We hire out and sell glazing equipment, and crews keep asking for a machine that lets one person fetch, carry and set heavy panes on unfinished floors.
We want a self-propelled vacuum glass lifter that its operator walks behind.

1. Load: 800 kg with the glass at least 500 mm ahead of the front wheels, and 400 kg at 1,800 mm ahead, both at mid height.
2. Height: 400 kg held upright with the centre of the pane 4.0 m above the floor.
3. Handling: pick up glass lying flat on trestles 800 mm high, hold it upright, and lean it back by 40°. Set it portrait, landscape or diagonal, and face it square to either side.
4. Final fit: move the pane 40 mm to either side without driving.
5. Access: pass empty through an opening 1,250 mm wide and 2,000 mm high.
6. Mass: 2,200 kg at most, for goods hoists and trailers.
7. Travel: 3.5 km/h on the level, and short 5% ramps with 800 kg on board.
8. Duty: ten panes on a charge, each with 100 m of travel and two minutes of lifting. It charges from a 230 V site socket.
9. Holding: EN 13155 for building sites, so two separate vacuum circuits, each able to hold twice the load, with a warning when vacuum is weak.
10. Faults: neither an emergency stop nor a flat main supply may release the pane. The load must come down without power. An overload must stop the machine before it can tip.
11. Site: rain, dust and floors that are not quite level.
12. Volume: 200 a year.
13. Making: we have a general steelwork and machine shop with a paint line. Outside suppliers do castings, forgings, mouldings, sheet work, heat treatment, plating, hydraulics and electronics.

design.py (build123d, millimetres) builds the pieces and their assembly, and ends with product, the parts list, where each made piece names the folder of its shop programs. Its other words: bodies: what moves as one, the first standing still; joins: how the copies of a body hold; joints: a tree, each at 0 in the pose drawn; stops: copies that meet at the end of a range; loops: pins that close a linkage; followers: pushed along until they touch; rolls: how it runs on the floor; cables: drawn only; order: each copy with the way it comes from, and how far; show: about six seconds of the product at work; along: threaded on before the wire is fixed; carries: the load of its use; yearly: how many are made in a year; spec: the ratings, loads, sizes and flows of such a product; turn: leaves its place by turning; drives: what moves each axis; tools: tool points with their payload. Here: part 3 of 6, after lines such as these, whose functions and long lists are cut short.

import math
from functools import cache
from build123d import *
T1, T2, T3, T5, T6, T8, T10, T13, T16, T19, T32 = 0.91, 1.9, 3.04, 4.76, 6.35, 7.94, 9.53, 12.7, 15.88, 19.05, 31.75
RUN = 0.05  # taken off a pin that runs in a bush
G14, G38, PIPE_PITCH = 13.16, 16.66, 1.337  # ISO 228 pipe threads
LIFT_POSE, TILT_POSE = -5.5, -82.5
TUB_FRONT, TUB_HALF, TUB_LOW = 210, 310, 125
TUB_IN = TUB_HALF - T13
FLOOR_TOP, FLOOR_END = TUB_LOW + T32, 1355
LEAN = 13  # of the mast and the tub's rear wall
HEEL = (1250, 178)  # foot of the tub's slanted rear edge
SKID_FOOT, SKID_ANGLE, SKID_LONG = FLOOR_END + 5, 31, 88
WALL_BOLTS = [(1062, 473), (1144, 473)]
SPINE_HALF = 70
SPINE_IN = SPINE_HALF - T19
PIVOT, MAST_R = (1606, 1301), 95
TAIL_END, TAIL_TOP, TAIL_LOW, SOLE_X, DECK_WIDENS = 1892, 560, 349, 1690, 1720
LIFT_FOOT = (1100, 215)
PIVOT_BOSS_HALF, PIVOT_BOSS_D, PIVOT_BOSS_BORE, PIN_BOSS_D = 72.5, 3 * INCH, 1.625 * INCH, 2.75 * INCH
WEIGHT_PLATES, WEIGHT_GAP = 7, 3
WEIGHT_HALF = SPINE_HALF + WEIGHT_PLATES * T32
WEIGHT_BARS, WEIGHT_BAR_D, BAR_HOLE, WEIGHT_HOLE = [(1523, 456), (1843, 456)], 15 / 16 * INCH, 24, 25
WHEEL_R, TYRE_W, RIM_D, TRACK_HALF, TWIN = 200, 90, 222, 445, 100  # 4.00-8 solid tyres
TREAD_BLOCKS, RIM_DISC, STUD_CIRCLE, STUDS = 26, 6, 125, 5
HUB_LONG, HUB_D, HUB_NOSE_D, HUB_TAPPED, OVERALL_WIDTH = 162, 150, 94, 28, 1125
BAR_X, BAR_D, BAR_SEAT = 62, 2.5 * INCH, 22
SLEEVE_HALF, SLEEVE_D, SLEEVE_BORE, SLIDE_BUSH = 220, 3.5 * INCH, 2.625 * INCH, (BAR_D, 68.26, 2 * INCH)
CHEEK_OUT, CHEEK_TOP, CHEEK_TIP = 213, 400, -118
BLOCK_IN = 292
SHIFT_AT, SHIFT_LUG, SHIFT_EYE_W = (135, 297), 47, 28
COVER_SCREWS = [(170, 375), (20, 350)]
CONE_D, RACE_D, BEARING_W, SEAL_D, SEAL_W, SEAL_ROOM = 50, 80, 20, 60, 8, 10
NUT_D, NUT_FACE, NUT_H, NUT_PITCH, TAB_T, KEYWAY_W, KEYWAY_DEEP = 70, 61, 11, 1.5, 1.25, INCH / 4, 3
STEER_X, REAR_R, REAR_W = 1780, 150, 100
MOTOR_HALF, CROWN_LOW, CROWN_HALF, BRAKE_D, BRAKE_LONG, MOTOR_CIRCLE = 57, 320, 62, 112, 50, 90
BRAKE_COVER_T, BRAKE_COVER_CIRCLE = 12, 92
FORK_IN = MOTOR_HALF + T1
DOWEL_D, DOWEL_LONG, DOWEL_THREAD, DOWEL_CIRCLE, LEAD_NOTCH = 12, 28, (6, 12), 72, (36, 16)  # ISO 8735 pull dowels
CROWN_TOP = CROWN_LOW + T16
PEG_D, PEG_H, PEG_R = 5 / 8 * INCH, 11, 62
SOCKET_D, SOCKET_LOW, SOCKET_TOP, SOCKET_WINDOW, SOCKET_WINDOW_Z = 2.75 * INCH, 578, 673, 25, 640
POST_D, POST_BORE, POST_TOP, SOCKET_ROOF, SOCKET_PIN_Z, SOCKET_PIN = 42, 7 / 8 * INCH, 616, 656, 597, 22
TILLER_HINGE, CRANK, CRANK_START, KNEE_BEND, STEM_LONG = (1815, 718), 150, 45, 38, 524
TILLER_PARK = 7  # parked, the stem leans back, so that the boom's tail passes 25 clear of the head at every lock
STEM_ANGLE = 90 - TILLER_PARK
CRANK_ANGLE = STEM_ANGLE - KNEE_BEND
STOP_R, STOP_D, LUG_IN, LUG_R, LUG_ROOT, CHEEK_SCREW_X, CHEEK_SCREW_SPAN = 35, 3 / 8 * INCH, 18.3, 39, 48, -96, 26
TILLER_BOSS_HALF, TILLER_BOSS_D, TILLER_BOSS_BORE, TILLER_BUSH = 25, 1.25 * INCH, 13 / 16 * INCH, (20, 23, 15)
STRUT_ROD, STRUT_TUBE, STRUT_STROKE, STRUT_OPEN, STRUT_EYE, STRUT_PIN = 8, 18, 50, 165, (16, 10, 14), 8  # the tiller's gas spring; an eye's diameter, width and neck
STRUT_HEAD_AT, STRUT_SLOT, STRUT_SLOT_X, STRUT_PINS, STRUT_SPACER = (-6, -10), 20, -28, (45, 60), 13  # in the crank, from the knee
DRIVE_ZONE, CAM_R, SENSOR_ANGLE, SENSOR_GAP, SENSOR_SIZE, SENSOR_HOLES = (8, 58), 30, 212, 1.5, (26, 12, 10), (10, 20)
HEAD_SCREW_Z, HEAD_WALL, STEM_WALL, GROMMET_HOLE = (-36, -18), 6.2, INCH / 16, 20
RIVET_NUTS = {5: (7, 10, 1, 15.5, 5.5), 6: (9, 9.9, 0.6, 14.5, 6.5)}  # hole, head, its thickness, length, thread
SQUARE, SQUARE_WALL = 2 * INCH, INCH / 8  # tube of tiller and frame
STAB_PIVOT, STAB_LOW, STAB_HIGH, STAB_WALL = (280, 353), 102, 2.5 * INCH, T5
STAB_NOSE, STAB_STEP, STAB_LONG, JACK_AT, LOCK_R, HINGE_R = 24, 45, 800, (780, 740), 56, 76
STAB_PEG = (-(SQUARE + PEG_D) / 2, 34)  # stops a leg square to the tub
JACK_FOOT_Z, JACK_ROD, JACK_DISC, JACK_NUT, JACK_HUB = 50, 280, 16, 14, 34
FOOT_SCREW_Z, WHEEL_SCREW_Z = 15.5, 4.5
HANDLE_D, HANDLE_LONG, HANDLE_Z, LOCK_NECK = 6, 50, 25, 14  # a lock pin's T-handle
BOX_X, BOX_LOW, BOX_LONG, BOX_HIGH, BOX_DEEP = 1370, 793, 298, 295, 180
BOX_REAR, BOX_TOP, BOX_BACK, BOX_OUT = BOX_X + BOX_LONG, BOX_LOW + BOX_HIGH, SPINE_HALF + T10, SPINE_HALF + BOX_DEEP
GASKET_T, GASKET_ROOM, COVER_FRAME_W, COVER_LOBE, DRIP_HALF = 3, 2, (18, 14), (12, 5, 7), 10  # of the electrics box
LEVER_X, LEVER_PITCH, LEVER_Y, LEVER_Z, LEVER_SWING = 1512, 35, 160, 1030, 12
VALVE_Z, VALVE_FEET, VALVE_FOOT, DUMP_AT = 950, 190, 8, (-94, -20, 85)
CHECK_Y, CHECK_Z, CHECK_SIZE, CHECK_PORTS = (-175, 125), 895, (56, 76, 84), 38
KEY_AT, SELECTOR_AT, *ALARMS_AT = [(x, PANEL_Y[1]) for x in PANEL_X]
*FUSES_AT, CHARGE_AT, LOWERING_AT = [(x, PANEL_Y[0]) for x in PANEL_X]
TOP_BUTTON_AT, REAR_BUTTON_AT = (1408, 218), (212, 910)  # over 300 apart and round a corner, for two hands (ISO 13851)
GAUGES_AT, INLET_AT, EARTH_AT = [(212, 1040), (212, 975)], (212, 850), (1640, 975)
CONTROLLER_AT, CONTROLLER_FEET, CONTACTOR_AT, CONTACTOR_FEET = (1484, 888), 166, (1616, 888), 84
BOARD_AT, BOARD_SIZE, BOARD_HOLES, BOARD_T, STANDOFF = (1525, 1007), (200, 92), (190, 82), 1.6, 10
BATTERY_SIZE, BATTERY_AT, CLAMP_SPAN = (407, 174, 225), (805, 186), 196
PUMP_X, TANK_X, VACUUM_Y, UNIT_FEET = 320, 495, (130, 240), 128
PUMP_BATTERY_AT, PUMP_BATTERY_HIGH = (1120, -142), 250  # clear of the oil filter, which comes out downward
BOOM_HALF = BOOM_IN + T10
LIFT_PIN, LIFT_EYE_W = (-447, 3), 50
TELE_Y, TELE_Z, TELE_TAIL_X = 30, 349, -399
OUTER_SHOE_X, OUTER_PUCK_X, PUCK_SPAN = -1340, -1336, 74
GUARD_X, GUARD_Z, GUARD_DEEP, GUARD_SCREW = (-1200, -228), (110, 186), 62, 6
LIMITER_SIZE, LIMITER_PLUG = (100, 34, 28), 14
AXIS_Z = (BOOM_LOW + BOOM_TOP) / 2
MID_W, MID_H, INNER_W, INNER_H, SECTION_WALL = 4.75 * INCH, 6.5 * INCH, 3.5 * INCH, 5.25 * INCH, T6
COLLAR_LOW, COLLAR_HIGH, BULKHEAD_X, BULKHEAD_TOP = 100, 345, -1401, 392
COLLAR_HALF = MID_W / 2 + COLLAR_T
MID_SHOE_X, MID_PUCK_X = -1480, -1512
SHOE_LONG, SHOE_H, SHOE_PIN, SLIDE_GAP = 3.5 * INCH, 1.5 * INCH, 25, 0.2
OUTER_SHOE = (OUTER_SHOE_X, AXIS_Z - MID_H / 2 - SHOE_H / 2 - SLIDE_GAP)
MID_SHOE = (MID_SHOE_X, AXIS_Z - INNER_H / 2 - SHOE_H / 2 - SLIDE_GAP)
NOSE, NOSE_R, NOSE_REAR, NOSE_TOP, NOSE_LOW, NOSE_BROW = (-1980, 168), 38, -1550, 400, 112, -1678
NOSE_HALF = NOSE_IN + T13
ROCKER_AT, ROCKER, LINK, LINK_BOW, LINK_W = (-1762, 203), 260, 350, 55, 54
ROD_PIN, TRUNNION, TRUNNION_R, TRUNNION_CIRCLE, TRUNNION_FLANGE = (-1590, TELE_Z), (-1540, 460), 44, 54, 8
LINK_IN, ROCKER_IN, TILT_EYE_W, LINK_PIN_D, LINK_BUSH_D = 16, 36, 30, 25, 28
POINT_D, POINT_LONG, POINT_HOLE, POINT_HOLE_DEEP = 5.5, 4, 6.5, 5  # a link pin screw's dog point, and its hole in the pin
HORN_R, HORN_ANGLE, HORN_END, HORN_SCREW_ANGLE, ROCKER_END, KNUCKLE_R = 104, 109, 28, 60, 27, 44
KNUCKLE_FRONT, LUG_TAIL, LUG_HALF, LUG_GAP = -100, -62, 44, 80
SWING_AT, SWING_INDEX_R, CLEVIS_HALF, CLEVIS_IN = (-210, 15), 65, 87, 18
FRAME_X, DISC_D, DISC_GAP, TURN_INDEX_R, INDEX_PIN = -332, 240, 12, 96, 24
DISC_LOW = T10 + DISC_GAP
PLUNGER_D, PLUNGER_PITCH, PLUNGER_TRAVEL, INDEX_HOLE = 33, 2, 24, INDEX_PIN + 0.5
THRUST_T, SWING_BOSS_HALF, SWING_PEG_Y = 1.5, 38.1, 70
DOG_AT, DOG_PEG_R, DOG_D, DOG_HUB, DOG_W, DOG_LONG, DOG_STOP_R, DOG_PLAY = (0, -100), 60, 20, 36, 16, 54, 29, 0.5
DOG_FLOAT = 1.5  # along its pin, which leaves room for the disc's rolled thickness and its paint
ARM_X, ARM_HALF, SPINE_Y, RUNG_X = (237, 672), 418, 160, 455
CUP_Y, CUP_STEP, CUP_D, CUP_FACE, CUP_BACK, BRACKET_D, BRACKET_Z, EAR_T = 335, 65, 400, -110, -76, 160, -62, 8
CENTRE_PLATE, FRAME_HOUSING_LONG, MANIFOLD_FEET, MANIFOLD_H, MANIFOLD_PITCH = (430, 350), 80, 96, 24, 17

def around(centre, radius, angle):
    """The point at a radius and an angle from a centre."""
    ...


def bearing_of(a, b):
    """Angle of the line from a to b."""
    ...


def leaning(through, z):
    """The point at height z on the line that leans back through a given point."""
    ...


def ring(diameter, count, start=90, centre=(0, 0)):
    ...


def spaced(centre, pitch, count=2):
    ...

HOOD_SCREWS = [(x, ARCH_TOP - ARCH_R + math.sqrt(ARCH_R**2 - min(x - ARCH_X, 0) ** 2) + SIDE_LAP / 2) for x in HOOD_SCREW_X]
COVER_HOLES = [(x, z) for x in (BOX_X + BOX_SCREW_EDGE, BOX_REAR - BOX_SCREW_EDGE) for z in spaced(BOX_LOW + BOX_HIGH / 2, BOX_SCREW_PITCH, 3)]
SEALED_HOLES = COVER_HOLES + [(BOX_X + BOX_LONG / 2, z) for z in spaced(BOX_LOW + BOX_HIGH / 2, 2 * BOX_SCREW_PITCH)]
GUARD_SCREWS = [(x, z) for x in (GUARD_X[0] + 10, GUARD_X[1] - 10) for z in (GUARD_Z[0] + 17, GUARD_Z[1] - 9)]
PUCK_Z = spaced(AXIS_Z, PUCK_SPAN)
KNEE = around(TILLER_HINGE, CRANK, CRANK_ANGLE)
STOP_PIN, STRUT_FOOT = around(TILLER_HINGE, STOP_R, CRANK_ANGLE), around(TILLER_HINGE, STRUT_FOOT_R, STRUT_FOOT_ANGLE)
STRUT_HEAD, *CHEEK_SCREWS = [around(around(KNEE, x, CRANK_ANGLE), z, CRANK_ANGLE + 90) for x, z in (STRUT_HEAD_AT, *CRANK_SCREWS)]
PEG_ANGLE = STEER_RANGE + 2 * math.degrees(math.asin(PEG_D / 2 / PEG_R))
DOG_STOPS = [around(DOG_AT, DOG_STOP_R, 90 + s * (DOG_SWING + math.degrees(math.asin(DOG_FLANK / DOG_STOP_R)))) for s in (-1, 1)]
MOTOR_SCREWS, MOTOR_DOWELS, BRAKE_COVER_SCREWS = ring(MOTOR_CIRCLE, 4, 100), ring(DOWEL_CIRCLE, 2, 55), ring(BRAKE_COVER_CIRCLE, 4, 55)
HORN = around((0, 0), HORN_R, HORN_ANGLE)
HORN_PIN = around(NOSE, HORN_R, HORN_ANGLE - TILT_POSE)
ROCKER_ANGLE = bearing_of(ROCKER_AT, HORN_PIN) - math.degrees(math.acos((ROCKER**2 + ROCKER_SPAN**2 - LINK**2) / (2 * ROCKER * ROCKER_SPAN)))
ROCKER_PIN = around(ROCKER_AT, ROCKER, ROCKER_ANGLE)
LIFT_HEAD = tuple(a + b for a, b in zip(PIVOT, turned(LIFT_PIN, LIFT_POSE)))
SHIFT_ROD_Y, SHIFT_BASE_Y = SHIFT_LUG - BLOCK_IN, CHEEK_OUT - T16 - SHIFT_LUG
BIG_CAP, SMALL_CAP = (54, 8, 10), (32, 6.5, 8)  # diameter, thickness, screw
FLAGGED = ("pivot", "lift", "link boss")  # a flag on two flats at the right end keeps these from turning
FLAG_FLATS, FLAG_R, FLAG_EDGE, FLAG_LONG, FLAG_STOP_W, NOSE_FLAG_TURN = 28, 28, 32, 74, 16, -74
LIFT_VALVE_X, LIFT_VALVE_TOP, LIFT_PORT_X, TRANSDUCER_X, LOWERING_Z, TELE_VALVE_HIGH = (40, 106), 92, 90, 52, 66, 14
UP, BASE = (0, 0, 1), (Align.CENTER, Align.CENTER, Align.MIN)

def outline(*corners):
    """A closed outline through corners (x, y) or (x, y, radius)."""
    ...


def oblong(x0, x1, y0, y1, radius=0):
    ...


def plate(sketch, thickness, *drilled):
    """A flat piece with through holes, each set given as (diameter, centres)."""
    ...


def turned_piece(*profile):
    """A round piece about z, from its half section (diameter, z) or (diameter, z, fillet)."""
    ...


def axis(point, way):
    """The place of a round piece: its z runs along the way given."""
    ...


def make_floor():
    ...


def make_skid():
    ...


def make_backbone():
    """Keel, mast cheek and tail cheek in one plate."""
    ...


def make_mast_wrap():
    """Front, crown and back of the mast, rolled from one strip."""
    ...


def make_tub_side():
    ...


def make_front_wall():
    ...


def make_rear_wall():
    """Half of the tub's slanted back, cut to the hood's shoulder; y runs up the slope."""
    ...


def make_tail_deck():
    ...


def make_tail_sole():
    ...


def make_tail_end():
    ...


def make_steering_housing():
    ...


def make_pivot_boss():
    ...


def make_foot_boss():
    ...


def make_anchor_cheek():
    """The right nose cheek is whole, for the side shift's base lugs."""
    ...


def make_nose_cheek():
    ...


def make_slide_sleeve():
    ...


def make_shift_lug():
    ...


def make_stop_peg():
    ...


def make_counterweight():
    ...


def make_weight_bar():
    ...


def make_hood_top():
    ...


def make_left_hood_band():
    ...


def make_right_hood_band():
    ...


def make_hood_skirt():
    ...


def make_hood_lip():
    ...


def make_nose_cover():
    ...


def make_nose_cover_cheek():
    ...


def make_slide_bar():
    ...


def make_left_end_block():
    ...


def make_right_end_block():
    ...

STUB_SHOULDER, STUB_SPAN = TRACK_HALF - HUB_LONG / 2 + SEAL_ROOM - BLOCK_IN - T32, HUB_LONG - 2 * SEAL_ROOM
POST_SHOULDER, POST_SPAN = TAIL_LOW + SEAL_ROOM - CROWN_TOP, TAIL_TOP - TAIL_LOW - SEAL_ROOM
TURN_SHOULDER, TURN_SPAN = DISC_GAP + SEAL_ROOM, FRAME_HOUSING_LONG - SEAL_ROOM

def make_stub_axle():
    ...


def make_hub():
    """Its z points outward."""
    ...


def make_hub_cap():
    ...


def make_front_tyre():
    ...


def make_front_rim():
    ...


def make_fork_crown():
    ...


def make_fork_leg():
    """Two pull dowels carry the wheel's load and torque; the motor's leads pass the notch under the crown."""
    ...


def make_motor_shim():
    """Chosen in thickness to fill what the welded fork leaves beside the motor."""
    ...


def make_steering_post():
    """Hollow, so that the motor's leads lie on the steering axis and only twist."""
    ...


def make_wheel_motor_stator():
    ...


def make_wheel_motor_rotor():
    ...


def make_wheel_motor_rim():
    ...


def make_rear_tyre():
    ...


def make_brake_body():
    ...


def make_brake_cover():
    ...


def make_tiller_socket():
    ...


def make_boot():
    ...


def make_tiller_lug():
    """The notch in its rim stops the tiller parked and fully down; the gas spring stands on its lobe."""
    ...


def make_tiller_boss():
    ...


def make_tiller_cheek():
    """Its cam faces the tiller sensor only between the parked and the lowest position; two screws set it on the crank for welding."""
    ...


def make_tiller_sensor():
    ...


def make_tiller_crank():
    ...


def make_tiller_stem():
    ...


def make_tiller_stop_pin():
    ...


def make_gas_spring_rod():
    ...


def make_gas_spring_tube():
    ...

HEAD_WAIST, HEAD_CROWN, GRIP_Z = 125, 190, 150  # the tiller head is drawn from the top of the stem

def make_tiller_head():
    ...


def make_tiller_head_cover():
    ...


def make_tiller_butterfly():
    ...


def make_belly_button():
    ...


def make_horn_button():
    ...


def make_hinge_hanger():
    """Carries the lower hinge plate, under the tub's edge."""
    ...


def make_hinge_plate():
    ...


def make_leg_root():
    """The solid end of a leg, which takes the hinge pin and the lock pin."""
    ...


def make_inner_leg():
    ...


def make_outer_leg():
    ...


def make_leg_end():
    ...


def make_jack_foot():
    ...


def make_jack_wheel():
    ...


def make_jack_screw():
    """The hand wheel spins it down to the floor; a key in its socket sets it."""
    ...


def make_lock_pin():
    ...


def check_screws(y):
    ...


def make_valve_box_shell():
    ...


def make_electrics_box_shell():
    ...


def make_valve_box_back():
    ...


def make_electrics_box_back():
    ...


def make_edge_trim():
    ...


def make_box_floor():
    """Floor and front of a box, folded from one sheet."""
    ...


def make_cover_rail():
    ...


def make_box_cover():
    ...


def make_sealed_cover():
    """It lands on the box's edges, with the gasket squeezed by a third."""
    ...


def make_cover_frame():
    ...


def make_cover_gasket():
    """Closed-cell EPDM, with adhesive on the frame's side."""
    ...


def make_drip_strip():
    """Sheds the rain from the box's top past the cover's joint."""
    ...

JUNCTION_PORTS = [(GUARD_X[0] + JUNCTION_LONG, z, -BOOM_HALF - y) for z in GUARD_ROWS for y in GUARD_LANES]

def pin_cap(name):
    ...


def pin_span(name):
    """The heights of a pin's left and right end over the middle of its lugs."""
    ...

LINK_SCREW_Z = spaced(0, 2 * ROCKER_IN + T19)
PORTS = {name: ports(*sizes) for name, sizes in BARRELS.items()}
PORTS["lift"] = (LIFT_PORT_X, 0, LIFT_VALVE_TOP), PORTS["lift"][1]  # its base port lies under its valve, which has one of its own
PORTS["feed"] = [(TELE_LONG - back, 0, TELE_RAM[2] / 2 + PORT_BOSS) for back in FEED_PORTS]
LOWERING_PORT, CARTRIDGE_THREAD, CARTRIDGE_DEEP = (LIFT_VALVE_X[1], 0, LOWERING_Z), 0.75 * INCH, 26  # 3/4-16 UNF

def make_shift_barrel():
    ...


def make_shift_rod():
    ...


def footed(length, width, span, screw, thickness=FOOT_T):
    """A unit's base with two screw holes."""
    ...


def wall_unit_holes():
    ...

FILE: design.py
def make_charger():
    with BuildPart() as charger:
        Box(180, 120, 60, align=BASE)
        with Locations(*[(x, 0, 60) for x in spaced(0, 18, 10)]):
            Box(4, 120, 12, align=BASE)
        add(wall_unit_holes(), mode=Mode.SUBTRACT)
    return charger.part


def make_cord_grip():
    return turned_piece((8, 0), (18, 0), (18, 8), (14, 16), (8, 16))


def make_battery():
    long, wide, high = BATTERY_SIZE
    with BuildPart() as battery:
        extrude(oblong(-long / 2, long / 2, -wide / 2, wide / 2, 8), amount=high)
        with Locations(*[(x, 0, high) for x in spaced(0, long - 80)]):
            Cylinder(9, 14, align=BASE)  # M8 terminals
    return battery.part


def make_vacuum_pump():
    with BuildPart() as pump:
        add(footed(UNIT_FEET + 22, 70, UNIT_FEET, 6))
        with Locations((30, 0, 0)):
            Box(44, 70, 104, align=BASE)
        with Locations(axis((8, 0, 44), (-1, 0, 0))):
            Cylinder(32, 60, align=BASE)
        with Locations((30, 0, 104)):
            Cylinder(6, 14, align=BASE)
    return pump.part


TANK_TOPS = spaced(0, 23, 3)


def make_reservoir():
    with BuildPart() as reservoir:
        add(footed(UNIT_FEET + 22, 70, UNIT_FEET, 6))
        Cylinder(50, 220, align=BASE)
        fillet(reservoir.edges().sort_by(Axis.Z)[-1], 20)
        with Locations((0, 0, 220)):
            Box(70, 36, 32, align=BASE)  # check valve and filter
        with Locations(*[(x, 0, 252) for x in TANK_TOPS]):
            Cylinder(11, 40, align=BASE)  # pump switch, alarm switch and release valve
    return reservoir.part


def make_fuse_holder():
    with BuildPart() as fuse:
        add(footed(UNIT_FEET + 22, 40, UNIT_FEET, 6))
        Box(100, 36, 30, align=BASE)
        with Locations((-32, 0, 30), (32, 0, 30)):
            Cylinder(4, 14, align=BASE)
    return fuse.part


def make_pump_battery():
    """Two 12 V blocks, one on the other, under their charger and changeover."""
    with BuildPart() as battery:
        add(footed(UNIT_FEET + 22, 96, UNIT_FEET, 6))
        extrude(oblong(-54, 54, -46, 46, 6), amount=PUMP_BATTERY_HIGH)
        with Locations((0, 0, PUMP_BATTERY_HIGH)):
            Cylinder(7, 14, align=BASE)  # cable gland
    return battery.part


def make_hooter():
    with BuildPart() as hooter:
        add(footed(UNIT_FEET + 22, 40, UNIT_FEET, 6))
        Box(30, 24, 30, align=BASE)
        with Locations(axis((0, 0, 65), (0, 1, 0))):
            Cylinder(45, 36)
    return hooter.part


def make_load_limiter():
    """On the right of the boom, in the holes that take the guard's rear screws on the left."""
    span, (long, wide, high) = math.dist(*GUARD_SCREWS[2:]), LIMITER_SIZE
    with BuildPart() as limiter:
        add(footed(span + 20, long, span, GUARD_SCREW), rotation=(0, 0, 90))
        extrude(oblong(-long / 2, long / 2, -wide / 2, wide / 2, 6), amount=high)
        with Locations(axis((-long / 2, 0, high - 11), (-1, 0, 0))):
            Cylinder(8, LIMITER_PLUG, align=BASE)  # keyed M12 socket
    return limiter.part


def make_controller():
    with BuildPart() as controller:
        add(footed(CONTROLLER_FEET + 18, 116, CONTROLLER_FEET, 6))
        extrude(oblong(-72, 72, -56, 56, 10), amount=52)
        with Locations(*[(x, -36, 52) for x in spaced(0, 26, 5)]):
            Cylinder(6, 10, align=BASE)  # B+, B-, U, V, W
        with Locations((0, 32, 52)):
            Box(56, 22, 14, align=BASE)  # keyed signal socket
    return controller.part


def make_contactor():
    with BuildPart() as contactor:
        add(footed(CONTACTOR_FEET + 18, 50, CONTACTOR_FEET, 6), rotation=(0, 0, 90))
        Box(54, 62, 70, align=BASE)
        with Locations((0, -16, 70), (0, 16, 70)):
            Cylinder(4, 16, align=BASE)
    return contactor.part


LEVER_OUT, LEVER_UP = LEVER_Y - BOX_BACK, LEVER_Z - VALVE_Z
PORT_X, PORT_Y, PORT_Z = spaced(LEVER_X - LEVER_PITCH / 2, LEVER_PITCH, 5), (130, 170), 868
VALVE_PORTS = [(x - LEVER_X, PORT_Z - VALVE_Z, y - BOX_BACK) for x in PORT_X for y in PORT_Y]


def make_valve_bank():
    """Four spools in one block, drawn from its mounting face; y is up."""
    half = 2 * LEVER_PITCH + 5
    with BuildPart() as valve:
        add(footed(VALVE_FEET + 26, 60, VALVE_FEET, 8, VALVE_FOOT))
        extrude(oblong(-half, half, -60, 50, 6), amount=LEVER_OUT + 34)
        with Locations((0, LEVER_UP - 10, LEVER_OUT)):
            Box(2 * half, 44, 40)
        with Locations(*[(x, LEVER_UP, LEVER_OUT) for x in spaced(0, LEVER_PITCH, 4)]):
            Box(20.4, 30, 44, mode=Mode.SUBTRACT)
            Cylinder(4.05, 30, rotation=(0, 90, 0), mode=Mode.SUBTRACT)
        extrude(oblong(DUMP_AT[0] - 18, 0, -60, DUMP_AT[1], 6), amount=LEVER_OUT + 34)  # inlet section
        with Locations(axis(DUMP_AT, (0, 1, 0))):
            Hole(CARTRIDGE_THREAD / 2, CARTRIDGE_DEEP)
        with Locations(*[axis(port, (0, -1, 0)) for port in VALVE_PORTS]):  # pressure, tank and work ports, G3/8
            Cylinder(12, VALVE_Z - 60 - PORT_Z, align=(Align.CENTER, Align.CENTER, Align.MAX))
            Hole(G38 / 2, 12)
    return valve.part


def make_dump_valve():
    with BuildPart() as valve:
        extrude(hexagon(24), amount=10)
        add(turned_piece((0, -24), (CARTRIDGE_THREAD, -24), (CARTRIDGE_THREAD, 0), (13, 0), (13, 10), (32, 10), (32, 52), (18, 52), (18, 60), (0, 60)))
    return valve.part


def make_valve_rocker():
    with BuildPart() as rocker:
        Cylinder(13, 20, rotation=(0, 90, 0))
        Cylinder(4, 29, rotation=(0, 90, 0))
        with Locations((0, 0, 13)):
            Hole(4, 14)
    return rocker.part


LEVER_BEND, LEVER_LEAN, LEVER_TIP = 135, 25, 30


def make_valve_lever():
    x, z = around((0, LEVER_BEND), LEVER_TIP, 90 + LEVER_LEAN)
    with BuildPart() as lever:
        with BuildLine():
            FilletPolyline((0, 0, 0), (0, 0, LEVER_BEND), (x, 0, z), radius=20)
        with BuildSketch():
            Circle(4)
        sweep()
    return lever.part


def make_lever_knob():
    with BuildPart() as knob:
        revolve(Plane.XZ * outline((0, 0), (4, 0), (4, -12), (6, -12), (12, 16, 30), (9, 32, 7), (0, 32)), axis=Axis.Z)
    return knob.part


def make_check_block():
    """Load-holding valves for two cylinders, drawn from the box's rear face."""
    deep, wide, high = CHECK_SIZE
    with BuildPart() as block:
        with Locations((deep / 2, 0, 0)):
            Box(deep, wide, high)
        for place in [axis((deep, y, 0), (1, 0, 0)) for y in spaced(0, CHECK_PORTS)] + [axis((deep / 2, s * wide / 2, 0), (0, s, 0)) for s in (-1, 1)]:
            extrude(place * hexagon(22), amount=12)  # cartridges
            with Locations(place):
                Cylinder(5, 22, align=BASE)
        with Locations(*[axis((deep / 2, y, s * high / 2), (0, 0, s)) for y in spaced(0, CHECK_PORTS) for s in (-1, 1)]):
            Hole(G14 / 2, 14)
        with Locations(*[axis((0, 0, z - CHECK_Z), (-1, 0, 0)) for _, z in check_screws(0)]):
            Hole(4, 16)
    return block.part


# A hose's end, drawn from the port's face: an adaptor with a 24 degree cone (ISO 8434-1, 8L), and the crimped nipple that a loose nut draws into it
FERRULE, SWIVEL_D, SWIVEL_PITCH, ADAPTOR_TOP, SWIVEL_Z, OIL_WAY = 58, 14, 1.5, 18, (10, 25), 5
SWIVEL_CONE = [(8, ADAPTOR_TOP - 5), (10.1, ADAPTOR_TOP)]


def make_hose_adaptor():
    with BuildPart() as adaptor:
        extrude(hexagon(19), amount=8)
        add(turned_piece((0, -12), (G14, -12), (G14, 0), (SWIVEL_D, 0), (SWIVEL_D, ADAPTOR_TOP), *reversed(SWIVEL_CONE), (0, SWIVEL_CONE[0][1])))
        Hole(OIL_WAY / 2)
    return adaptor.part


def make_hose_end():
    collar, foot = SWIVEL_Z[1] - 4, SWIVEL_Z[1] + 4
    return turned_piece((OIL_WAY, SWIVEL_CONE[0][1]), *SWIVEL_CONE, (10.1, collar - 2), (12, collar - 2), (12, collar), (9, collar), (9, foot), (17, foot), (19, foot + 1), (19, FERRULE), (OIL_WAY, FERRULE))


def make_swivel_nut():
    low, high = SWIVEL_Z
    with BuildPart() as nut:
        extrude(Plane.XY.offset(low) * hexagon(17), amount=high - low)
        with Locations(axis((0, 0, low), (0, 0, -1))):
            CounterBoreHole(4.6, SWIVEL_D / 2, high - low - 4)
    return nut.part


def panel_body(collar, high, thread, behind):
    """A panel device: its collar above the panel, its threaded neck through it."""
    return turned_piece((0, -behind), (thread, -behind), (thread, 0), (collar, 0), (collar, high - 2), (collar - 4, high), (0, high))


def make_isolator_body():
    with BuildPart() as body:
        with Locations((0, 0, -T2 - 62)):
            Box(54, 54, 62, align=BASE)
        with Locations((-14, 0, -T2 - 76), (14, 0, -T2 - 76)):
            Cylinder(4, 14, align=BASE)
        with Locations((0, 0, -T2)):
            Hole(11, 14)
    return body.part


def make_isolator_knob():
    with BuildPart() as knob:
        revolve(Plane.XZ * outline((0, -14), (11, -14), (11, 0), (16, 0), (16, 10), (9, 12), (9, 26), (27, 30), (27, 46, 12), (0, 48)), axis=Axis.Z)
    return knob.part


def make_key_switch():
    with BuildPart() as switch:
        add(panel_body(30, 16, 22, 40))
        with Locations((0, 0, 16)):
            Box(20, 3, 22, align=BASE)
    return switch.part


def make_push_button():
    with BuildPart() as button:
        add(panel_body(38, 24, 22, 40))
        with Locations((0, 0, 24)):
            Hole(15, 12)  # the button lies sunk in its shroud
    return button.part


def make_alarm():
    return panel_body(29, 20, 22, 40)


def make_charge_gauge():
    return panel_body(29, 10, 22, 40)


def make_selector():
    with BuildPart() as selector:
        add(panel_body(30, 12, 22, 40))
        with Locations((0, 0, 12)):
            Box(28, 7, 14, align=BASE)
    return selector.part


def make_lowering_knob():
    with BuildPart() as knob:
        add(panel_body(28, 8, 22, 40))
        add(turned_piece((0, 8), (10, 8), (10, 22), (32, 26), (32, 34, 4), (0, 34)))
    return knob.part


def make_panel_fuse():
    return panel_body(28, 18, 22, 40)


def make_charging_inlet():
    with BuildPart() as inlet:
        add(panel_body(32, 16, 22, 24))
        with Locations((0, 0, 16)):
            Hole(10, 12)
        with Locations(*[(x, y, 4) for x, y in ring(10, 3)]):
            Cylinder(1.5, 9, align=BASE)  # live, neutral and earth
    return inlet.part


def make_vacuum_gauge():
    return panel_body(52, 26, G14, 16)


PLUNGER_TOP, PLUNGER_STEM = 26, 10


def make_plunger_body():
    bore, roof = INDEX_PIN + 0.05, PLUNGER_TRAVEL - 10
    with BuildPart() as body:
        extrude(hexagon(36), amount=14)
        add(turned_piece((0, -T19), (PLUNGER_D, -T19), (PLUNGER_D, 0), (30, 0), (30, PLUNGER_TOP), (0, PLUNGER_TOP)))
        add(turned_piece((0, -T19), (bore, -T19), (bore, roof), (PLUNGER_STEM + 0.1, roof), (PLUNGER_STEM + 0.1, PLUNGER_TOP), (0, PLUNGER_TOP)), mode=Mode.SUBTRACT)
    return body.part


def make_plunger_pin():
    tip, top = -T19 - PLUNGER_TRAVEL, PLUNGER_TOP
    return turned_piece((0, tip), (INDEX_PIN - 3, tip), (INDEX_PIN - 0.1, tip + 2), (INDEX_PIN - 0.1, -10), (PLUNGER_STEM, -10), (PLUNGER_STEM, top), (22, top), (22, top + 10), (40, top + 16),
                        (40, top + 23), (32, top + 26), (0, top + 26))


# Standard parts
HEX = {6: (10, 4), 8: (13, 5.3), 10: (16, 6.4), 12: (18, 7.5), 16: (24, 10), 20: (30, 12.5)}  # across flats, head height
KEY = {3: 2.5, 5: 4, 6: 5, 8: 6, 10: 8, 12: 10, 16: 14}


def hexagon(flats):
    with BuildSketch() as shape:
        RegularPolygon(flats / 2, 6, major_radius=False)
    return shape.sketch


def shank(d, length):
    return [(0, -length), (d - 1.2, -length), (d, 0.6 - length)]


def keyed(body, top, key, depth):
    with BuildPart() as screw:
        add(body)
        extrude(Plane.XY.offset(top) * hexagon(key), amount=-depth, mode=Mode.SUBTRACT)
    return screw.part

def make_hex_bolt(d, length):
    flats, high = HEX[d]
    with BuildPart() as bolt:
        extrude(hexagon(flats), amount=high)
        add(turned_piece(*shank(d, length), (d, 0), (0, 0)))
    return bolt.part


def make_socket_screw(d, length):
    head = {3: 5.5, 5: 8.5, 6: 10, 8: 13, 10: 16, 12: 18, 16: 24}[d]
    return keyed(turned_piece(*shank(d, length), (d, 0), (head, 0), (head, 0.9 * d), (head - 0.2 * d, d), (0, d)), d, KEY[d], 0.55 * d)


def make_countersunk_screw(d, length):
    return keyed(turned_piece(*shank(d, length), (d, -0.62 * d), (2.24 * d, 0), (0, 0)), 0, {8: 5, 10: 6}[d], 0.44 * d)


def make_button_screw(d, length):
    head, high, key = {5: (9.5, 2.75, 3), 6: (10.5, 3.3, 4), 8: (14, 4.4, 5)}[d]
    return keyed(turned_piece(*shank(d, length), (d, 0), (head, 0), (head, 0.15 * high), (0.85 * head, 0.55 * high), (0.45 * head, high), (0, high)), high, key, 0.6 * high)


def make_set_screw(d, length):
    return keyed(turned_piece(*shank(d, length), (d, 0), (0, 0)), 0, d / 2, 0.6 * d)


def make_dog_screw(d, length):
    return keyed(turned_piece((0, -length), (POINT_D, -length), (POINT_D, POINT_LONG - length), (d, POINT_LONG - length), (d, 0), (0, 0)), 0, d / 2, 0.6 * d)


def make_rod(d, length):
    return turned_piece(*shank(d, length), (d, 0), (0, 0))


def make_nut(d, flats, high):
    return plate(hexagon(flats), high, (d, [(0, 0)]))


def make_lock_nut(d):
    flats, (high, whole) = HEX[d][0], {8: (6.8, 9.2), 10: (8.4, 11.4)}[d]
    with BuildPart() as nut:
        extrude(hexagon(flats), amount=high)
        Cylinder(0.45 * flats, whole, align=BASE)
        Hole(d / 2)
    return nut.part


def make_weld_nut():
    return plate(oblong(-15, 15, -15, 15, 3), JACK_NUT, (20, [(0, 0)]))


def make_bearing_nut():
    with BuildPart() as nut:
        add(turned_piece((CONE_D, 0), (NUT_FACE, 0), (NUT_D, 2.6), (NUT_D, NUT_H), (CONE_D, NUT_H)))
        with PolarLocations(NUT_D / 2, 4):
            Box(5, 6, 2 * NUT_H, mode=Mode.SUBTRACT)
    return nut.part


def make_tab_washer():
    """Its inner tab lies in the spindle's keyway; one outer tab is bent up into a slot of the nut."""
    slot = NUT_D / 2 - 2.4
    with BuildPart() as washer:
        Cylinder(NUT_FACE / 2, TAB_T, align=BASE)
        Hole(CONE_D / 2 + 0.05)
        with Locations(*PolarLocations(NUT_FACE / 2 + 3, 13).locations[1:]):
            Box(7, 5, TAB_T, align=BASE)
        extrude(oblong(CONE_D / 2 - 2.5, slot, -2.9, 2.9), amount=TAB_T, dir=UP)
        extrude(oblong(slot, slot + TAB_T, -2.9, 2.9), amount=7, dir=UP)
    return washer.part


def make_bearing_cup():
    return turned_piece((68, 0), (RACE_D - 2, 0), (RACE_D, 1), (RACE_D, 15.5), (75.6, 15.5))


def make_bearing_cone():
    """Inner ring with its rollers and cage as one body; its back lies at z = BEARING_W."""
    return turned_piece((CONE_D, 0.5), (65, 0.5), (68.4, 1), (75.5, 15.5), (74, 18), (63, 18), (63, BEARING_W), (CONE_D + 2, BEARING_W), (CONE_D, BEARING_W - 1))


def make_shaft_seal():
    return turned_piece((SEAL_D, 0), (RACE_D, 0), (RACE_D, SEAL_W), (RACE_D - 4, SEAL_W), (RACE_D - 4, 2), (SEAL_D + 4, 2), (SEAL_D + 4, SEAL_W - 1), (SEAL_D, SEAL_W - 1))


def make_sleeve(bore, outside, length):
    return turned_piece((bore, 0), (outside - 1, 0), (outside, 0.8), (outside, length - 0.8), (outside - 1, length), (bore, length))


def make_dowel(d, length):
    return turned_piece((0, 0), (0.8 * d, 0), (d, 0.1 * d), (d, length - 0.1 * d), (0.8 * d, length), (0, length))


def make_motor_dowel():
    """Its tapped end lies outward, for a puller."""
    screw, depth = DOWEL_THREAD
    with BuildPart() as dowel:
        add(make_dowel(DOWEL_D + 0.01, DOWEL_LONG))  # m6, in a hole reamed H7
        with Locations(axis((0, 0, 0), (0, 0, -1))):
            Hole(screw / 2, depth)
    return dowel.part


def make_spring_pin(d, length):
    with BuildPart() as pin:  # ISO 8752
        with Locations((0, 0, -length / 2)):
            Cylinder(d / 2, length)
            chamfer(pin.edges().filter_by(GeomType.CIRCLE), 2.2, 1)
            Cylinder(d / 2 - 2, length, mode=Mode.SUBTRACT)
        with Locations((0, -d / 2, -length / 2)):
            Box(1.2, d, length, mode=Mode.SUBTRACT)
    return pin.part


def make_washer(bore, outside, thickness):
    return turned_piece((bore, 0), (outside, 0), (outside, thickness), (bore, thickness))


def make_rivet_nut(d):
    hole, head, high, long, threaded = RIVET_NUTS[d]
    end, neck = high - long, 0.8 * hole
    return turned_piece((d, end), (hole - 0.1, end), (hole - 0.1, 0), (head, 0), (head, high), (neck, high), (neck, end + threaded), (d, end + threaded))


def make_grommet():
    with BuildPart() as grommet:
        with Locations((0, 0, 1), (0, 0, -SQUARE_WALL - 1)):
            Cylinder(12.5, 2)
        fillet(grommet.edges(), 0.8)
        with Locations((0, 0, -SQUARE_WALL)):
            Cylinder(GROMMET_HOLE / 2, SQUARE_WALL, align=BASE)
        Hole(7.5)
    return grommet.part


def make_standoff():
    with BuildPart() as standoff:
        extrude(hexagon(5.5), amount=STANDOFF)
        add(turned_piece(*shank(3, 6), (3, 0), (0, 0)))
        with Locations((0, 0, STANDOFF)):
            Hole(1.5, 7)
    return standoff.part


# Places
def side(y):
    """A plate drawn in (x, z), whose thickness runs from y toward the left."""
    return Location((0, y, 0), (90, 0, 0))


def pair(inner, thickness):
    return [side(-inner), side(inner + thickness)]


def level(z):
    return Location((0, 0, z))


def across(x):
    """A plate drawn in (y, z), whose thickness runs from x rearward."""
    return Plane.YZ.offset(x).location


def crosswise(centre, y=0):
    return Location((centre[0], y, centre[1]), (90, 0, 0))


def outward(centres, half):
    """Places on the left, then on the right, that point away from the middle."""
    return [axis((x, s * half, z), (0, s, 0)) for s in HANDS for x, z in centres]


def inward(centres, half):
    return [axis((x, s * half, z), (0, -s, 0)) for s in HANDS for x, z in centres]


def aimed(a, b):
    return Location((a[0], 0, a[1]), (0, -bearing_of(a, b), 0))


def on_left(centre, y):
    """A unit on an upright plate: its z points to the left, its y up."""
    return crosswise(centre, y)


def on_right(centre, y):
    return crosswise(centre, y) * Rot(0, 180, 0)


def downward(z):
    return Location((0, 0, z), (180, 0, 0))


HANDS = (-1, 1)
WORLD = Location()
BOOM = Location((PIVOT[0], 0, PIVOT[1]), (0, LIFT_POSE, 0))
HEAD = BOOM * Location((NOSE[0], 0, NOSE[1]), (0, TILT_POSE, 0))
CLEVIS = HEAD * Pos(SWING_AT[0], 0, SWING_AT[1])
FRAME = HEAD * Plane(origin=(FRAME_X, 0, SWING_AT[1]), x_dir=(0, 1, 0), z_dir=(1, 0, 0)).location
TUBES = FRAME * level(-SQUARE / 2)
SECTIONS = BOOM * level(AXIS_Z)
FORK = Pos(STEER_X, 0, 0)
MOTOR = crosswise((STEER_X, REAR_R))
HANDLE = Location((KNEE[0], 0, KNEE[1]), (0, TILLER_PARK, 0)) * level(STEM_LONG)
CRANK_AXIS = Location((KNEE[0], 0, KNEE[1]), (0, -CRANK_ANGLE, 0))
HEAD_NUTS = [HANDLE * axis((-SQUARE / 2, 0, z), (-1, 0, 0)) for z in HEAD_SCREW_Z]
STRUT_AXIS = aimed(STRUT_FOOT, STRUT_HEAD)
SENSOR = on_right(TILLER_HINGE, LUG_IN + T6) * Rot(0, 0, 180 - SENSOR_ANGLE) * Pos(CAM_R + SENSOR_GAP, 0, 0)
BOX_FLOORS = [Pos(BOX_X, y, BOX_LOW) for y in (-BOX_OUT, SPINE_HALF)]
WALL_NORMAL = Vector(math.cos(math.radians(LEAN)), 0, -math.sin(math.radians(LEAN)))
WALL_FOOT = Vector(leaning(HEEL, FLOOR_TOP)[0], 0, FLOOR_TOP)
REAR_WALLS = [Plane(WALL_FOOT, (0, -1, 0), -WALL_NORMAL).location, Plane(WALL_FOOT - WALL_NORMAL * T16, (0, 1, 0), WALL_NORMAL).location]
WHEELS = [crosswise((0, WHEEL_R), y) for s in HANDS for y in spaced(s * TRACK_HALF, TWIN)]
HUBS = [crosswise((0, WHEEL_R), s * TRACK_HALF) for s in HANDS]
LEGS = [Pos(STAB_PIVOT[0], s * STAB_PIVOT[1], STAB_LOW + STAB_HIGH / 2) for s in HANDS]
JACKS = [Pos(STAB_PIVOT[0] + along, s * (STAB_PIVOT[1] + k * SQUARE), 0) for s in HANDS for k, along in enumerate(JACK_AT)]
LEAF_Z = (STAB_HIGH / 2 + 0.5, -STAB_HIGH / 2 - 0.5 - T10)
HINGE_PLATES = [LEGS[0] * level(z) for z in LEAF_Z] + [LEGS[1] * downward(z + T10) for z in LEAF_Z]
PEGS = [*[Pos(*around((STEER_X, 0), PEG_R, s * PEG_ANGLE), TAIL_LOW - PEG_H) for s in HANDS], FORK * Pos(PEG_R, 0, CROWN_TOP),
        *[leg * Pos(STAB_PEG[0], s * STAB_PEG[1], LEAF_Z[1] + T10) for leg, s in zip(LEGS, HANDS)],
        *[CLEVIS * Pos(-LUG_HALF - PEG_D / 2, s * SWING_PEG_Y, CLEVIS_IN + T19) for s in HANDS], *[FRAME * Pos(*at, DISC_LOW - PEG_H) for at in DOG_STOPS],
        FRAME * Pos(0, DOG_PEG_R, T10)]
DOG = FRAME * Pos(*DOG_AT, DISC_LOW - DOG_FLOAT / 2)
LOCK_PINS = [leg * Pos(LOCK_R, 0, LEAF_Z[0] + T10) for leg in LEGS]
SHIFT_LUGS = [Location((SHIFT_AT[0], y, z - T10 / 2), (0, 0, turn)) for y, turn in ((SHIFT_ROD_Y, 0), (SHIFT_BASE_Y, 180)) for z in spaced(SHIFT_AT[1], SHIFT_EYE_W + 1 + T10)]
LEVERS = [Pos(x, -LEVER_Y, LEVER_Z) for x in spaced(LEVER_X, LEVER_PITCH, 4)]
KNOB = Pos(0, 0, LEVER_BEND) * Rot(0, -LEVER_LEAN, 0) * level(LEVER_TIP)
CHECKS = [Pos(BOX_REAR, y, CHECK_Z) for y in CHECK_Y]
HOSE_ENDS = [*[block * axis((CHECK_SIZE[0] / 2, y, s * CHECK_SIZE[2] / 2), (0, 0, s)) for block in CHECKS for s in (-1, 1) for y in spaced(0, CHECK_PORTS)],
             *[BOOM * side(-BOOM_HALF) * axis(port, (1, 0, 0)) for port in JUNCTION_PORTS]]
VALVE_BANK = on_left((LEVER_X, VALVE_Z), -BOX_BACK)
DUMP = VALVE_BANK * axis(DUMP_AT, (0, 1, 0))
WALL_UNIT = ((WALL_BOLTS[0][0] + WALL_BOLTS[1][0]) / 2, WALL_BOLTS[0][1])
PANEL_TOP = [Pos(x, y, BOX_TOP) for x, y in (KEY_AT, SELECTOR_AT, *ALARMS_AT, *FUSES_AT, CHARGE_AT, TOP_BUTTON_AT, LOWERING_AT)]
CORD_GRIPS = [on_left(WALL_UNIT, TUB_IN) * place for place in (*[axis((x, 60, 30), (0, 1, 0)) for x in (-70, -40, -10)], axis((90, 0, 30), (1, 0, 0)))]
INLET, REAR_BUTTON = (axis((BOX_REAR, *at), (1, 0, 0)) for at in (INLET_AT, REAR_BUTTON_AT))
GAUGES = [axis((BOX_REAR, y, z), (1, 0, 0)) for y, z in GAUGES_AT]
LIFT_AXIS = aimed(LIFT_FOOT, LIFT_HEAD)
SHIFT_AXIS = Pos(SHIFT_AT[0], SHIFT_BASE_Y, SHIFT_AT[1]) * Rot(0, 0, -90) * Rot(90, 0, 0)
MID_AXIS = BOOM * Location((TELE_TAIL_X, TELE_Y, TELE_Z), (0, 0, 180))
INNER_AXIS = BOOM * Location((BULKHEAD_X, -TELE_Y, TELE_Z), (0, 0, 180))
TILT_AXIS = BOOM * aimed(TRUNNION, ROCKER_PIN) * Rot(180, 0, 0)
UNIONS = [place * Pos(*port) for place, faces in zip((LIFT_AXIS, SHIFT_AXIS, MID_AXIS, INNER_AXIS, TILT_AXIS, MID_AXIS), PORTS.values()) for port in faces]
ROCKER_FLAT = Location((*ROCKER_AT, 0), (0, 0, ROCKER_ANGLE))
LINK_FLAT = Location((*HORN_PIN, 0), (0, 0, bearing_of(HORN_PIN, ROCKER_PIN)))
LINK_PINS = [HEAD * crosswise(HORN) * Rot(0, 0, HORN_SCREW_ANGLE), BOOM * side(0) * ROCKER_FLAT * Pos(ROCKER, 0)]
LINK_SCREWS = [pin * axis(((LINK_PIN_D - RUN) / 2, 0, z), (1, 0, 0)) for pin in LINK_PINS for z in LINK_SCREW_Z]
TRUNNIONS = [BOOM * on_left(TRUNNION, -NOSE_HALF - T13), BOOM * on_right(TRUNNION, NOSE_HALF + T13)]
PUCKS = [BOOM * place for x, width in ((OUTER_PUCK_X, MID_W), (MID_PUCK_X, INNER_W)) for place in outward([(x, z) for z in PUCK_Z], width / 2 + SLIDE_GAP)]
PUCK_NUTS = [BOOM * place for x, half in ((OUTER_PUCK_X, BOOM_HALF), (MID_PUCK_X, COLLAR_HALF)) for place in outward([(x, z) for z in PUCK_Z], half)]
PLUNGERS = [CLEVIS * Pos(SWING_INDEX_R, 0, LUG_GAP / 2 + T19), FRAME * Pos(0, TURN_INDEX_R, DISC_LOW + T19)]
CUP_AT = [(s * x, t * CUP_Y) for s in HANDS for x in ARM_X for t in HANDS]
CUPS = [FRAME * Location((x, y, 0), (0, 0, 0 if x < 0 else 180)) for x, y in CUP_AT]
SLEEVES = [TUBES * Location((s * ARM_X[1], t * SPINE_Y, 0), (0, 0, 90)) for s in HANDS for t in HANDS]
MANIFOLDS = [FRAME * Location((s * RUNG_X, 0, 0), (0, 0, s * 90)) for s in HANDS]
MANIFOLD_NUTS, MANIFOLD_Z = [place * Pos(x, 0, 0) for place in MANIFOLDS for x in spaced(0, MANIFOLD_FEET)], RIVET_NUTS[5][2]
TRANSDUCER, LOWERING = LIFT_AXIS * Pos(TRANSDUCER_X, 0, LIFT_VALVE_TOP), LIFT_AXIS * axis(LOWERING_PORT, (1, 0, 0))
LIMITER = BOOM * on_right((GUARD_SCREWS[2][0], (GUARD_SCREWS[2][1] + GUARD_SCREWS[3][1]) / 2), BOOM_HALF)

# Bearing spindles, each with the heights of its first cone's back and of its nut: both hubs, steering, frame
SPINDLES = [*[(place, STUB_SHOULDER, STUB_SHOULDER + STUB_SPAN) for place in outward([(0, WHEEL_R)], BLOCK_IN + T32)],
            (FORK * level(CROWN_TOP), POST_SHOULDER, POST_SHOULDER + POST_SPAN), (FRAME * downward(DISC_LOW), TURN_SHOULDER, TURN_SHOULDER + TURN_SPAN)]
BEARINGS = [spindle_at * place for spindle_at, low, high in SPINDLES for place in (downward(low + BEARING_W), level(high - BEARING_W))]

PINNED = {
    "Pivot pin-1": ("pivot", BOOM * side(0)), "Lift pin-1": ("lift", BOOM * crosswise(LIFT_PIN)), "Boss pin-1": ("link boss", crosswise(LIFT_FOOT)),
    "Boss pin-2": ("link boss", BOOM * crosswise(NOSE) * Rot(0, 0, NOSE_FLAG_TURN)), "Boss pin-3": ("link boss", BOOM * crosswise(ROCKER_AT)), "Swing pin-1": ("swing", CLEVIS * level((T19 - T32) / 2)),
    "Ear pin-1": ("ear", BOOM * crosswise((TELE_TAIL_X, TELE_Z))), "Rod pin-1": ("rod", BOOM * crosswise(ROD_PIN)), "Outer shoe pin-1": ("outer shoe", BOOM * crosswise(OUTER_SHOE)),
    "Mid shoe pin-1": ("mid shoe", BOOM * crosswise(MID_SHOE)), "Shift pin-1": ("shift", Pos(SHIFT_AT[0], SHIFT_ROD_Y, SHIFT_AT[1])), "Shift pin-2": ("shift", Pos(SHIFT_AT[0], SHIFT_BASE_Y, SHIFT_AT[1])),
    "Stabiliser pin-1": ("stabiliser", LEGS[0]), "Stabiliser pin-2": ("stabiliser", LEGS[1]), "Tiller pin-1": ("tiller", crosswise(TILLER_HINGE)),
}
BIG_PINS = [name for name, (kind, _) in PINNED.items() if pin_cap(kind) == BIG_CAP]
SMALL_PINS = [name for name in PINNED if name not in BIG_PINS]
FLAGGED_PINS = [name for name, (kind, _) in PINNED.items() if kind in FLAGGED]


def pin_at(name):
    return PINNED[name][1]


def pin_ends(name):
    kind, place = PINNED[name]
    left, right = pin_span(kind)
    return [place * level(left), place * downward(right)]


BIG_CAPS = [end for name in BIG_PINS for end in pin_ends(name)] + outward(WEIGHT_BARS, WEIGHT_HALF)
SMALL_CAPS = [end for name in SMALL_PINS for end in pin_ends(name)] + [DOG * level(T19 + DOG_FLOAT)]
FLAGS = [place * level(pin_span(kind)[1]) for kind, place in map(PINNED.get, FLAGGED_PINS)]
FLAG_STOPS = [pin_at(name) * level(-face - T6) for name, face in zip(FLAGGED_PINS, (BOOM_HALF + T10, BOOM_HALF, SPINE_HALF, NOSE_HALF, NOSE_HALF))]


def each(places, piece, shift=WORLD):
    return [place * shift * piece for place in places]


def within(frame, places):
    return [frame * place for place in places]


if __name__ == "__main__":
    assembly = Compound(children=[
        level(TUB_LOW) * make_floor(),  # Floor-1
        Location((SKID_FOOT, 0, TUB_LOW), (0, -SKID_ANGLE, 0)) * make_skid(),  # Skid-1
        *each(pair(SPINE_IN, T19), make_backbone()),  # Backbone
        side(SPINE_IN) * Location((*PIVOT, 0), (0, 0, -LEAN)) * make_mast_wrap(),  # Mast wrap-1
        *each(pair(TUB_IN, T13), make_tub_side()),  # Tub side
        across(TUB_FRONT) * make_front_wall(),  # Front wall-1
        *each(REAR_WALLS, make_rear_wall()),  # Rear wall
        level(TAIL_TOP - T10) * make_tail_deck(),  # Tail deck-1
        level(TAIL_LOW) * make_tail_sole(),  # Tail sole-1
        across(TAIL_END - T10) * make_tail_end(),  # Tail end-1
        FORK * level(TAIL_LOW) * make_steering_housing(),  # Steering housing-1
        crosswise(PIVOT, PIVOT_BOSS_HALF) * make_pivot_boss(),  # Pivot boss-1
        *each(inward([LIFT_FOOT], SPINE_IN), make_foot_boss()),  # Foot boss
        side(T16 - CHEEK_OUT) * make_nose_cheek(),  # Nose cheek-1
        side(CHEEK_OUT) * make_anchor_cheek(),  # Anchor cheek-1
        *each([crosswise((s * BAR_X, WHEEL_R), SLEEVE_HALF) for s in HANDS], make_slide_sleeve()),  # Slide sleeve
        *each(SHIFT_LUGS, make_shift_lug()),  # Shift lug
        *each(PEGS, make_stop_peg()),  # Stop peg
        *each(inward([PIVOT], PIVOT_BOSS_HALF), make_sleeve(40, 44, 40)),  # Pivot bush
        *each(inward([(s * BAR_X, WHEEL_R) for s in HANDS], SLEEVE_HALF), make_sleeve(*SLIDE_BUSH)),  # Slide bush
        *each([pair(SPINE_HALF + k * T32, T32)[hand] for hand in (0, 1) for k in range(WEIGHT_PLATES)], make_counterweight()),  # Counterweight
        *each([crosswise(at) for at in WEIGHT_BARS], make_weight_bar()),  # Weight bar
        WORLD * make_hood_top(),  # Hood top-1
        WORLD * make_left_hood_band(),  # Left hood band-1
        WORLD * make_right_hood_band(),  # Right hood band-1
        *each(pair(TUB_HALF, T2), make_hood_skirt()),  # Hood skirt
        WORLD * make_hood_lip(),  # Hood lip-1
        *each(outward(HOOD_SCREWS, TUB_HALF + T2), make_button_screw(6, 12)),  # Hood screw
        side(CHEEK_OUT) * make_nose_cover(),  # Nose cover-1
        *each(pair(CHEEK_OUT, T2), make_nose_cover_cheek()),  # Nose cover cheek
        *each(outward(COVER_SCREWS, CHEEK_OUT + T2), make_button_screw(6, 12)),  # Nose cover screw
        *each([crosswise((s * BAR_X, WHEEL_R)) for s in HANDS], make_slide_bar()),  # Slide bar
        side(-BLOCK_IN) * make_left_end_block(),  # Left end block-1
        side(BLOCK_IN + T32) * make_right_end_block(),  # Right end block-1
        *each(outward([(s * BAR_X, WHEEL_R) for s in HANDS], BLOCK_IN + T32), make_hex_bolt(16, 40)),  # Bar bolt
        *each([place for place, _, _ in SPINDLES[:2]], make_stub_axle()),  # Stub axle
        *each([HUBS[0], HUBS[1] * Rot(0, 180, 0)], make_hub()),  # Hub
        *each(outward([(0, WHEEL_R)], TRACK_HALF + HUB_LONG / 2), make_hub_cap()),  # Hub cap
        *each(WHEELS, make_front_rim()),  # Front rim
        *each(WHEELS, make_front_tyre()),  # Front tyre
        *each([hub * axis((x, y, s * (TWIN + RIM_DISC) / 2), (0, 0, s)) for hub in HUBS for s in (1, -1) for x, y in ring(STUD_CIRCLE, STUDS)], make_hex_bolt(12, 25)),  # Wheel bolt
        *each(BEARINGS, make_bearing_cup()),  # Bearing cup
        *each(BEARINGS, make_bearing_cone()),  # Bearing cone
        *each([place * level(low - SEAL_ROOM) for place, low, _ in SPINDLES], make_shaft_seal()),  # Shaft seal
        *each([place * level(high) for place, _, high in SPINDLES], make_tab_washer()),  # Tab washer
        *each([place * level(high + TAB_T) for place, _, high in SPINDLES], make_bearing_nut()),  # Bearing nut
        SHIFT_AXIS * make_shift_barrel(),  # Shift barrel-1
        SHIFT_AXIS * make_shift_rod(),  # Shift rod-1
        FORK * level(CROWN_LOW) * make_fork_crown(),  # Fork crown-1
        *each(within(FORK, pair(FORK_IN, T13)), make_fork_leg()),  # Fork leg
        FORK * level(CROWN_TOP) * make_steering_post(),  # Steering post-1
        MOTOR * make_wheel_motor_stator(),  # Wheel motor stator-1
        MOTOR * make_wheel_motor_rotor(),  # Wheel motor rotor-1
        MOTOR * make_wheel_motor_rim(),  # Wheel motor rim-1
        MOTOR * make_rear_tyre(),  # Rear tyre-1
        *each(within(Pos(STEER_X, 0, REAR_R), pair(MOTOR_HALF, T1)), make_motor_shim()),  # Motor shim
        *each(inward([(STEER_X + x, REAR_R + z) for x, z in MOTOR_DOWELS], FORK_IN + T13 - 0.2), make_motor_dowel()),  # Motor dowel
        MOTOR * level(FORK_IN + T13) * make_brake_body(),  # Brake body-1
        MOTOR * level(FORK_IN + T13 + BRAKE_LONG) * make_brake_cover(),  # Brake cover-1
        *each([MOTOR * Pos(x, y, FORK_IN + T13 + BRAKE_LONG + BRAKE_COVER_T - 8) for x, y in MOTOR_SCREWS], make_socket_screw(8, 80)),  # Brake screw
        *each([MOTOR * Pos(x, y, FORK_IN + T13 + BRAKE_LONG + BRAKE_COVER_T - 5) for x, y in BRAKE_COVER_SCREWS], make_socket_screw(5, 16)),  # Brake cover screw
        *each([MOTOR * Pos(x, y, 0) * downward(-FORK_IN - T13) for x, y in MOTOR_SCREWS], make_socket_screw(8, 25)),  # Motor screw
        FORK * level(SOCKET_LOW) * make_tiller_socket(),  # Tiller socket-1
        *each(outward([(STEER_X, SOCKET_PIN_Z)], SOCKET_D / 2 - 0.5), make_spring_pin(10, SOCKET_PIN)),  # Socket pin
        FORK * level(TAIL_TOP + 1) * make_boot(),  # Boot-1
        *each(pair(LUG_IN, T6), make_tiller_lug()),  # Tiller lug
        crosswise(TILLER_HINGE, TILLER_BOSS_HALF) * make_tiller_boss(),  # Tiller boss-1
        *each(inward([TILLER_HINGE], TILLER_BOSS_HALF), make_sleeve(*TILLER_BUSH)),  # Tiller bush
        SENSOR * make_tiller_sensor(),  # Tiller sensor-1
        *each([SENSOR * Pos(x, 0, SENSOR_SIZE[2]) for x in SENSOR_HOLES], make_socket_screw(3, 16)),  # Sensor screw
        *each(pair(SQUARE / 2, T5), make_tiller_cheek()),  # Tiller cheek
        *each(outward(CHEEK_SCREWS, SQUARE / 2 + T5), make_button_screw(5, 8)),  # Cheek screw
        CRANK_AXIS * make_tiller_crank(),  # Tiller crank-1
        CRANK_AXIS * Pos(-CRANK / 2, 0, SQUARE / 2) * make_grommet(),  # Tiller grommet-1
        Location((KNEE[0], 0, KNEE[1]), (0, -STEM_ANGLE, 0)) * make_tiller_stem(),  # Tiller stem-1
        crosswise(STOP_PIN) * make_tiller_stop_pin(),  # Tiller stop pin-1
        STRUT_AXIS * make_gas_spring_rod(),  # Gas spring rod-1
        STRUT_AXIS * make_gas_spring_tube(),  # Gas spring tube-1
        crosswise(STRUT_FOOT, STRUT_PINS[0] / 2) * make_dowel(STRUT_PIN, STRUT_PINS[0]),  # Strut foot pin-1
        crosswise(STRUT_HEAD, STRUT_PINS[1] / 2) * make_dowel(STRUT_PIN, STRUT_PINS[1]),  # Strut head pin-1
        *each(inward([STRUT_FOOT], LUG_IN), make_washer(STRUT_PIN + 0.4, 14, STRUT_SPACER)),  # Strut spacer
        HANDLE * make_tiller_head(),  # Tiller head-1
        HANDLE * make_tiller_head_cover(),  # Tiller head cover-1
        *each([HANDLE * Rot(0, 0, turn) * crosswise((0, GRIP_Z), -54) for turn in (0, 180)], make_tiller_butterfly()),  # Tiller butterfly
        HANDLE * make_belly_button(),  # Belly button-1
        HANDLE * make_horn_button(),  # Horn button-1
        *each(HEAD_NUTS, make_rivet_nut(6)),  # Head nut
        *each(HEAD_NUTS, make_button_screw(6, 20), level(HEAD_WALL)),  # Head screw
        *each(pair(TUB_HALF - T19, T19), make_hinge_hanger()),  # Hinge hanger
        *each(HINGE_PLATES, make_hinge_plate()),  # Hinge plate
        *each(LEGS, make_leg_root()),  # Leg root
        *each(LEGS, make_inner_leg()),  # Inner leg
        *each([leg * Pos(0, s * SQUARE, 0) for leg, s in zip(LEGS, HANDS)], make_outer_leg()),  # Outer leg
        *each([leg * Pos(0, s * k * SQUARE, 0) * across(STAB_LONG) for leg, s in zip(LEGS, HANDS) for k in (0, 1)], make_leg_end()),  # Leg end
        *each(JACKS, make_weld_nut(), downward(STAB_LOW)),  # Jack nut
        *each(JACKS, make_jack_screw(), level(JACK_FOOT_Z + 1 + JACK_ROD)),  # Jack screw
        *each(JACKS, make_jack_foot(), level(JACK_FOOT_Z)),  # Jack foot
        *each(JACKS, make_jack_wheel(), level(JACK_FOOT_Z + 1 + JACK_ROD - JACK_DISC)),  # Jack wheel

        *each([jack * axis((0, 0, JACK_FOOT_Z + z), (1, 0, 0)) for jack in JACKS for z in (FOOT_SCREW_Z, 1 + JACK_ROD - JACK_DISC + WHEEL_SCREW_Z)], make_set_screw(5, 6), level(16)),  # Jack set screw
        *each(LOCK_PINS, make_lock_pin()),  # Lock pin
        *each(LOCK_PINS, make_dowel(HANDLE_D, HANDLE_LONG), axis((-HANDLE_LONG / 2, 0, HANDLE_Z), (1, 0, 0))),  # Lock pin handle
        Pos(BOX_X, -SPINE_HALF, BOX_LOW) * make_valve_box_shell(),  # Valve box shell-1
        Pos(BOX_X, SPINE_HALF, BOX_LOW) * make_electrics_box_shell(),  # Electrics box shell-1
        side(-SPINE_HALF) * make_valve_box_back(),  # Valve box back-1
        side(BOX_BACK) * make_electrics_box_back(),  # Electrics box back-1
        *each(BOX_FLOORS, make_box_floor()),  # Box floor
        *each(BOX_FLOORS, make_edge_trim()),  # Edge trim
        *each([side(T6 - BOX_OUT) * Pos(*COVER_HOLES[k]) for k in (1, 4)], make_cover_rail()),  # Cover rail
        side(BOX_OUT - GASKET_ROOM) * make_cover_frame(),  # Cover frame-1
        side(BOX_OUT - GASKET_ROOM + GASKET_T) * make_cover_gasket(),  # Cover gasket-1
        level(BOX_TOP) * make_drip_strip(),  # Drip strip-1
        side(-BOX_OUT) * make_box_cover(),  # Box cover-1
        side(BOX_OUT + T2) * make_sealed_cover(),  # Sealed cover-1
        *each([on_left(at, -BOX_OUT - T2) for at in COVER_HOLES] + [on_right(at, BOX_OUT + T2) for at in SEALED_HOLES], make_button_screw(5, 10)),  # Cover screw
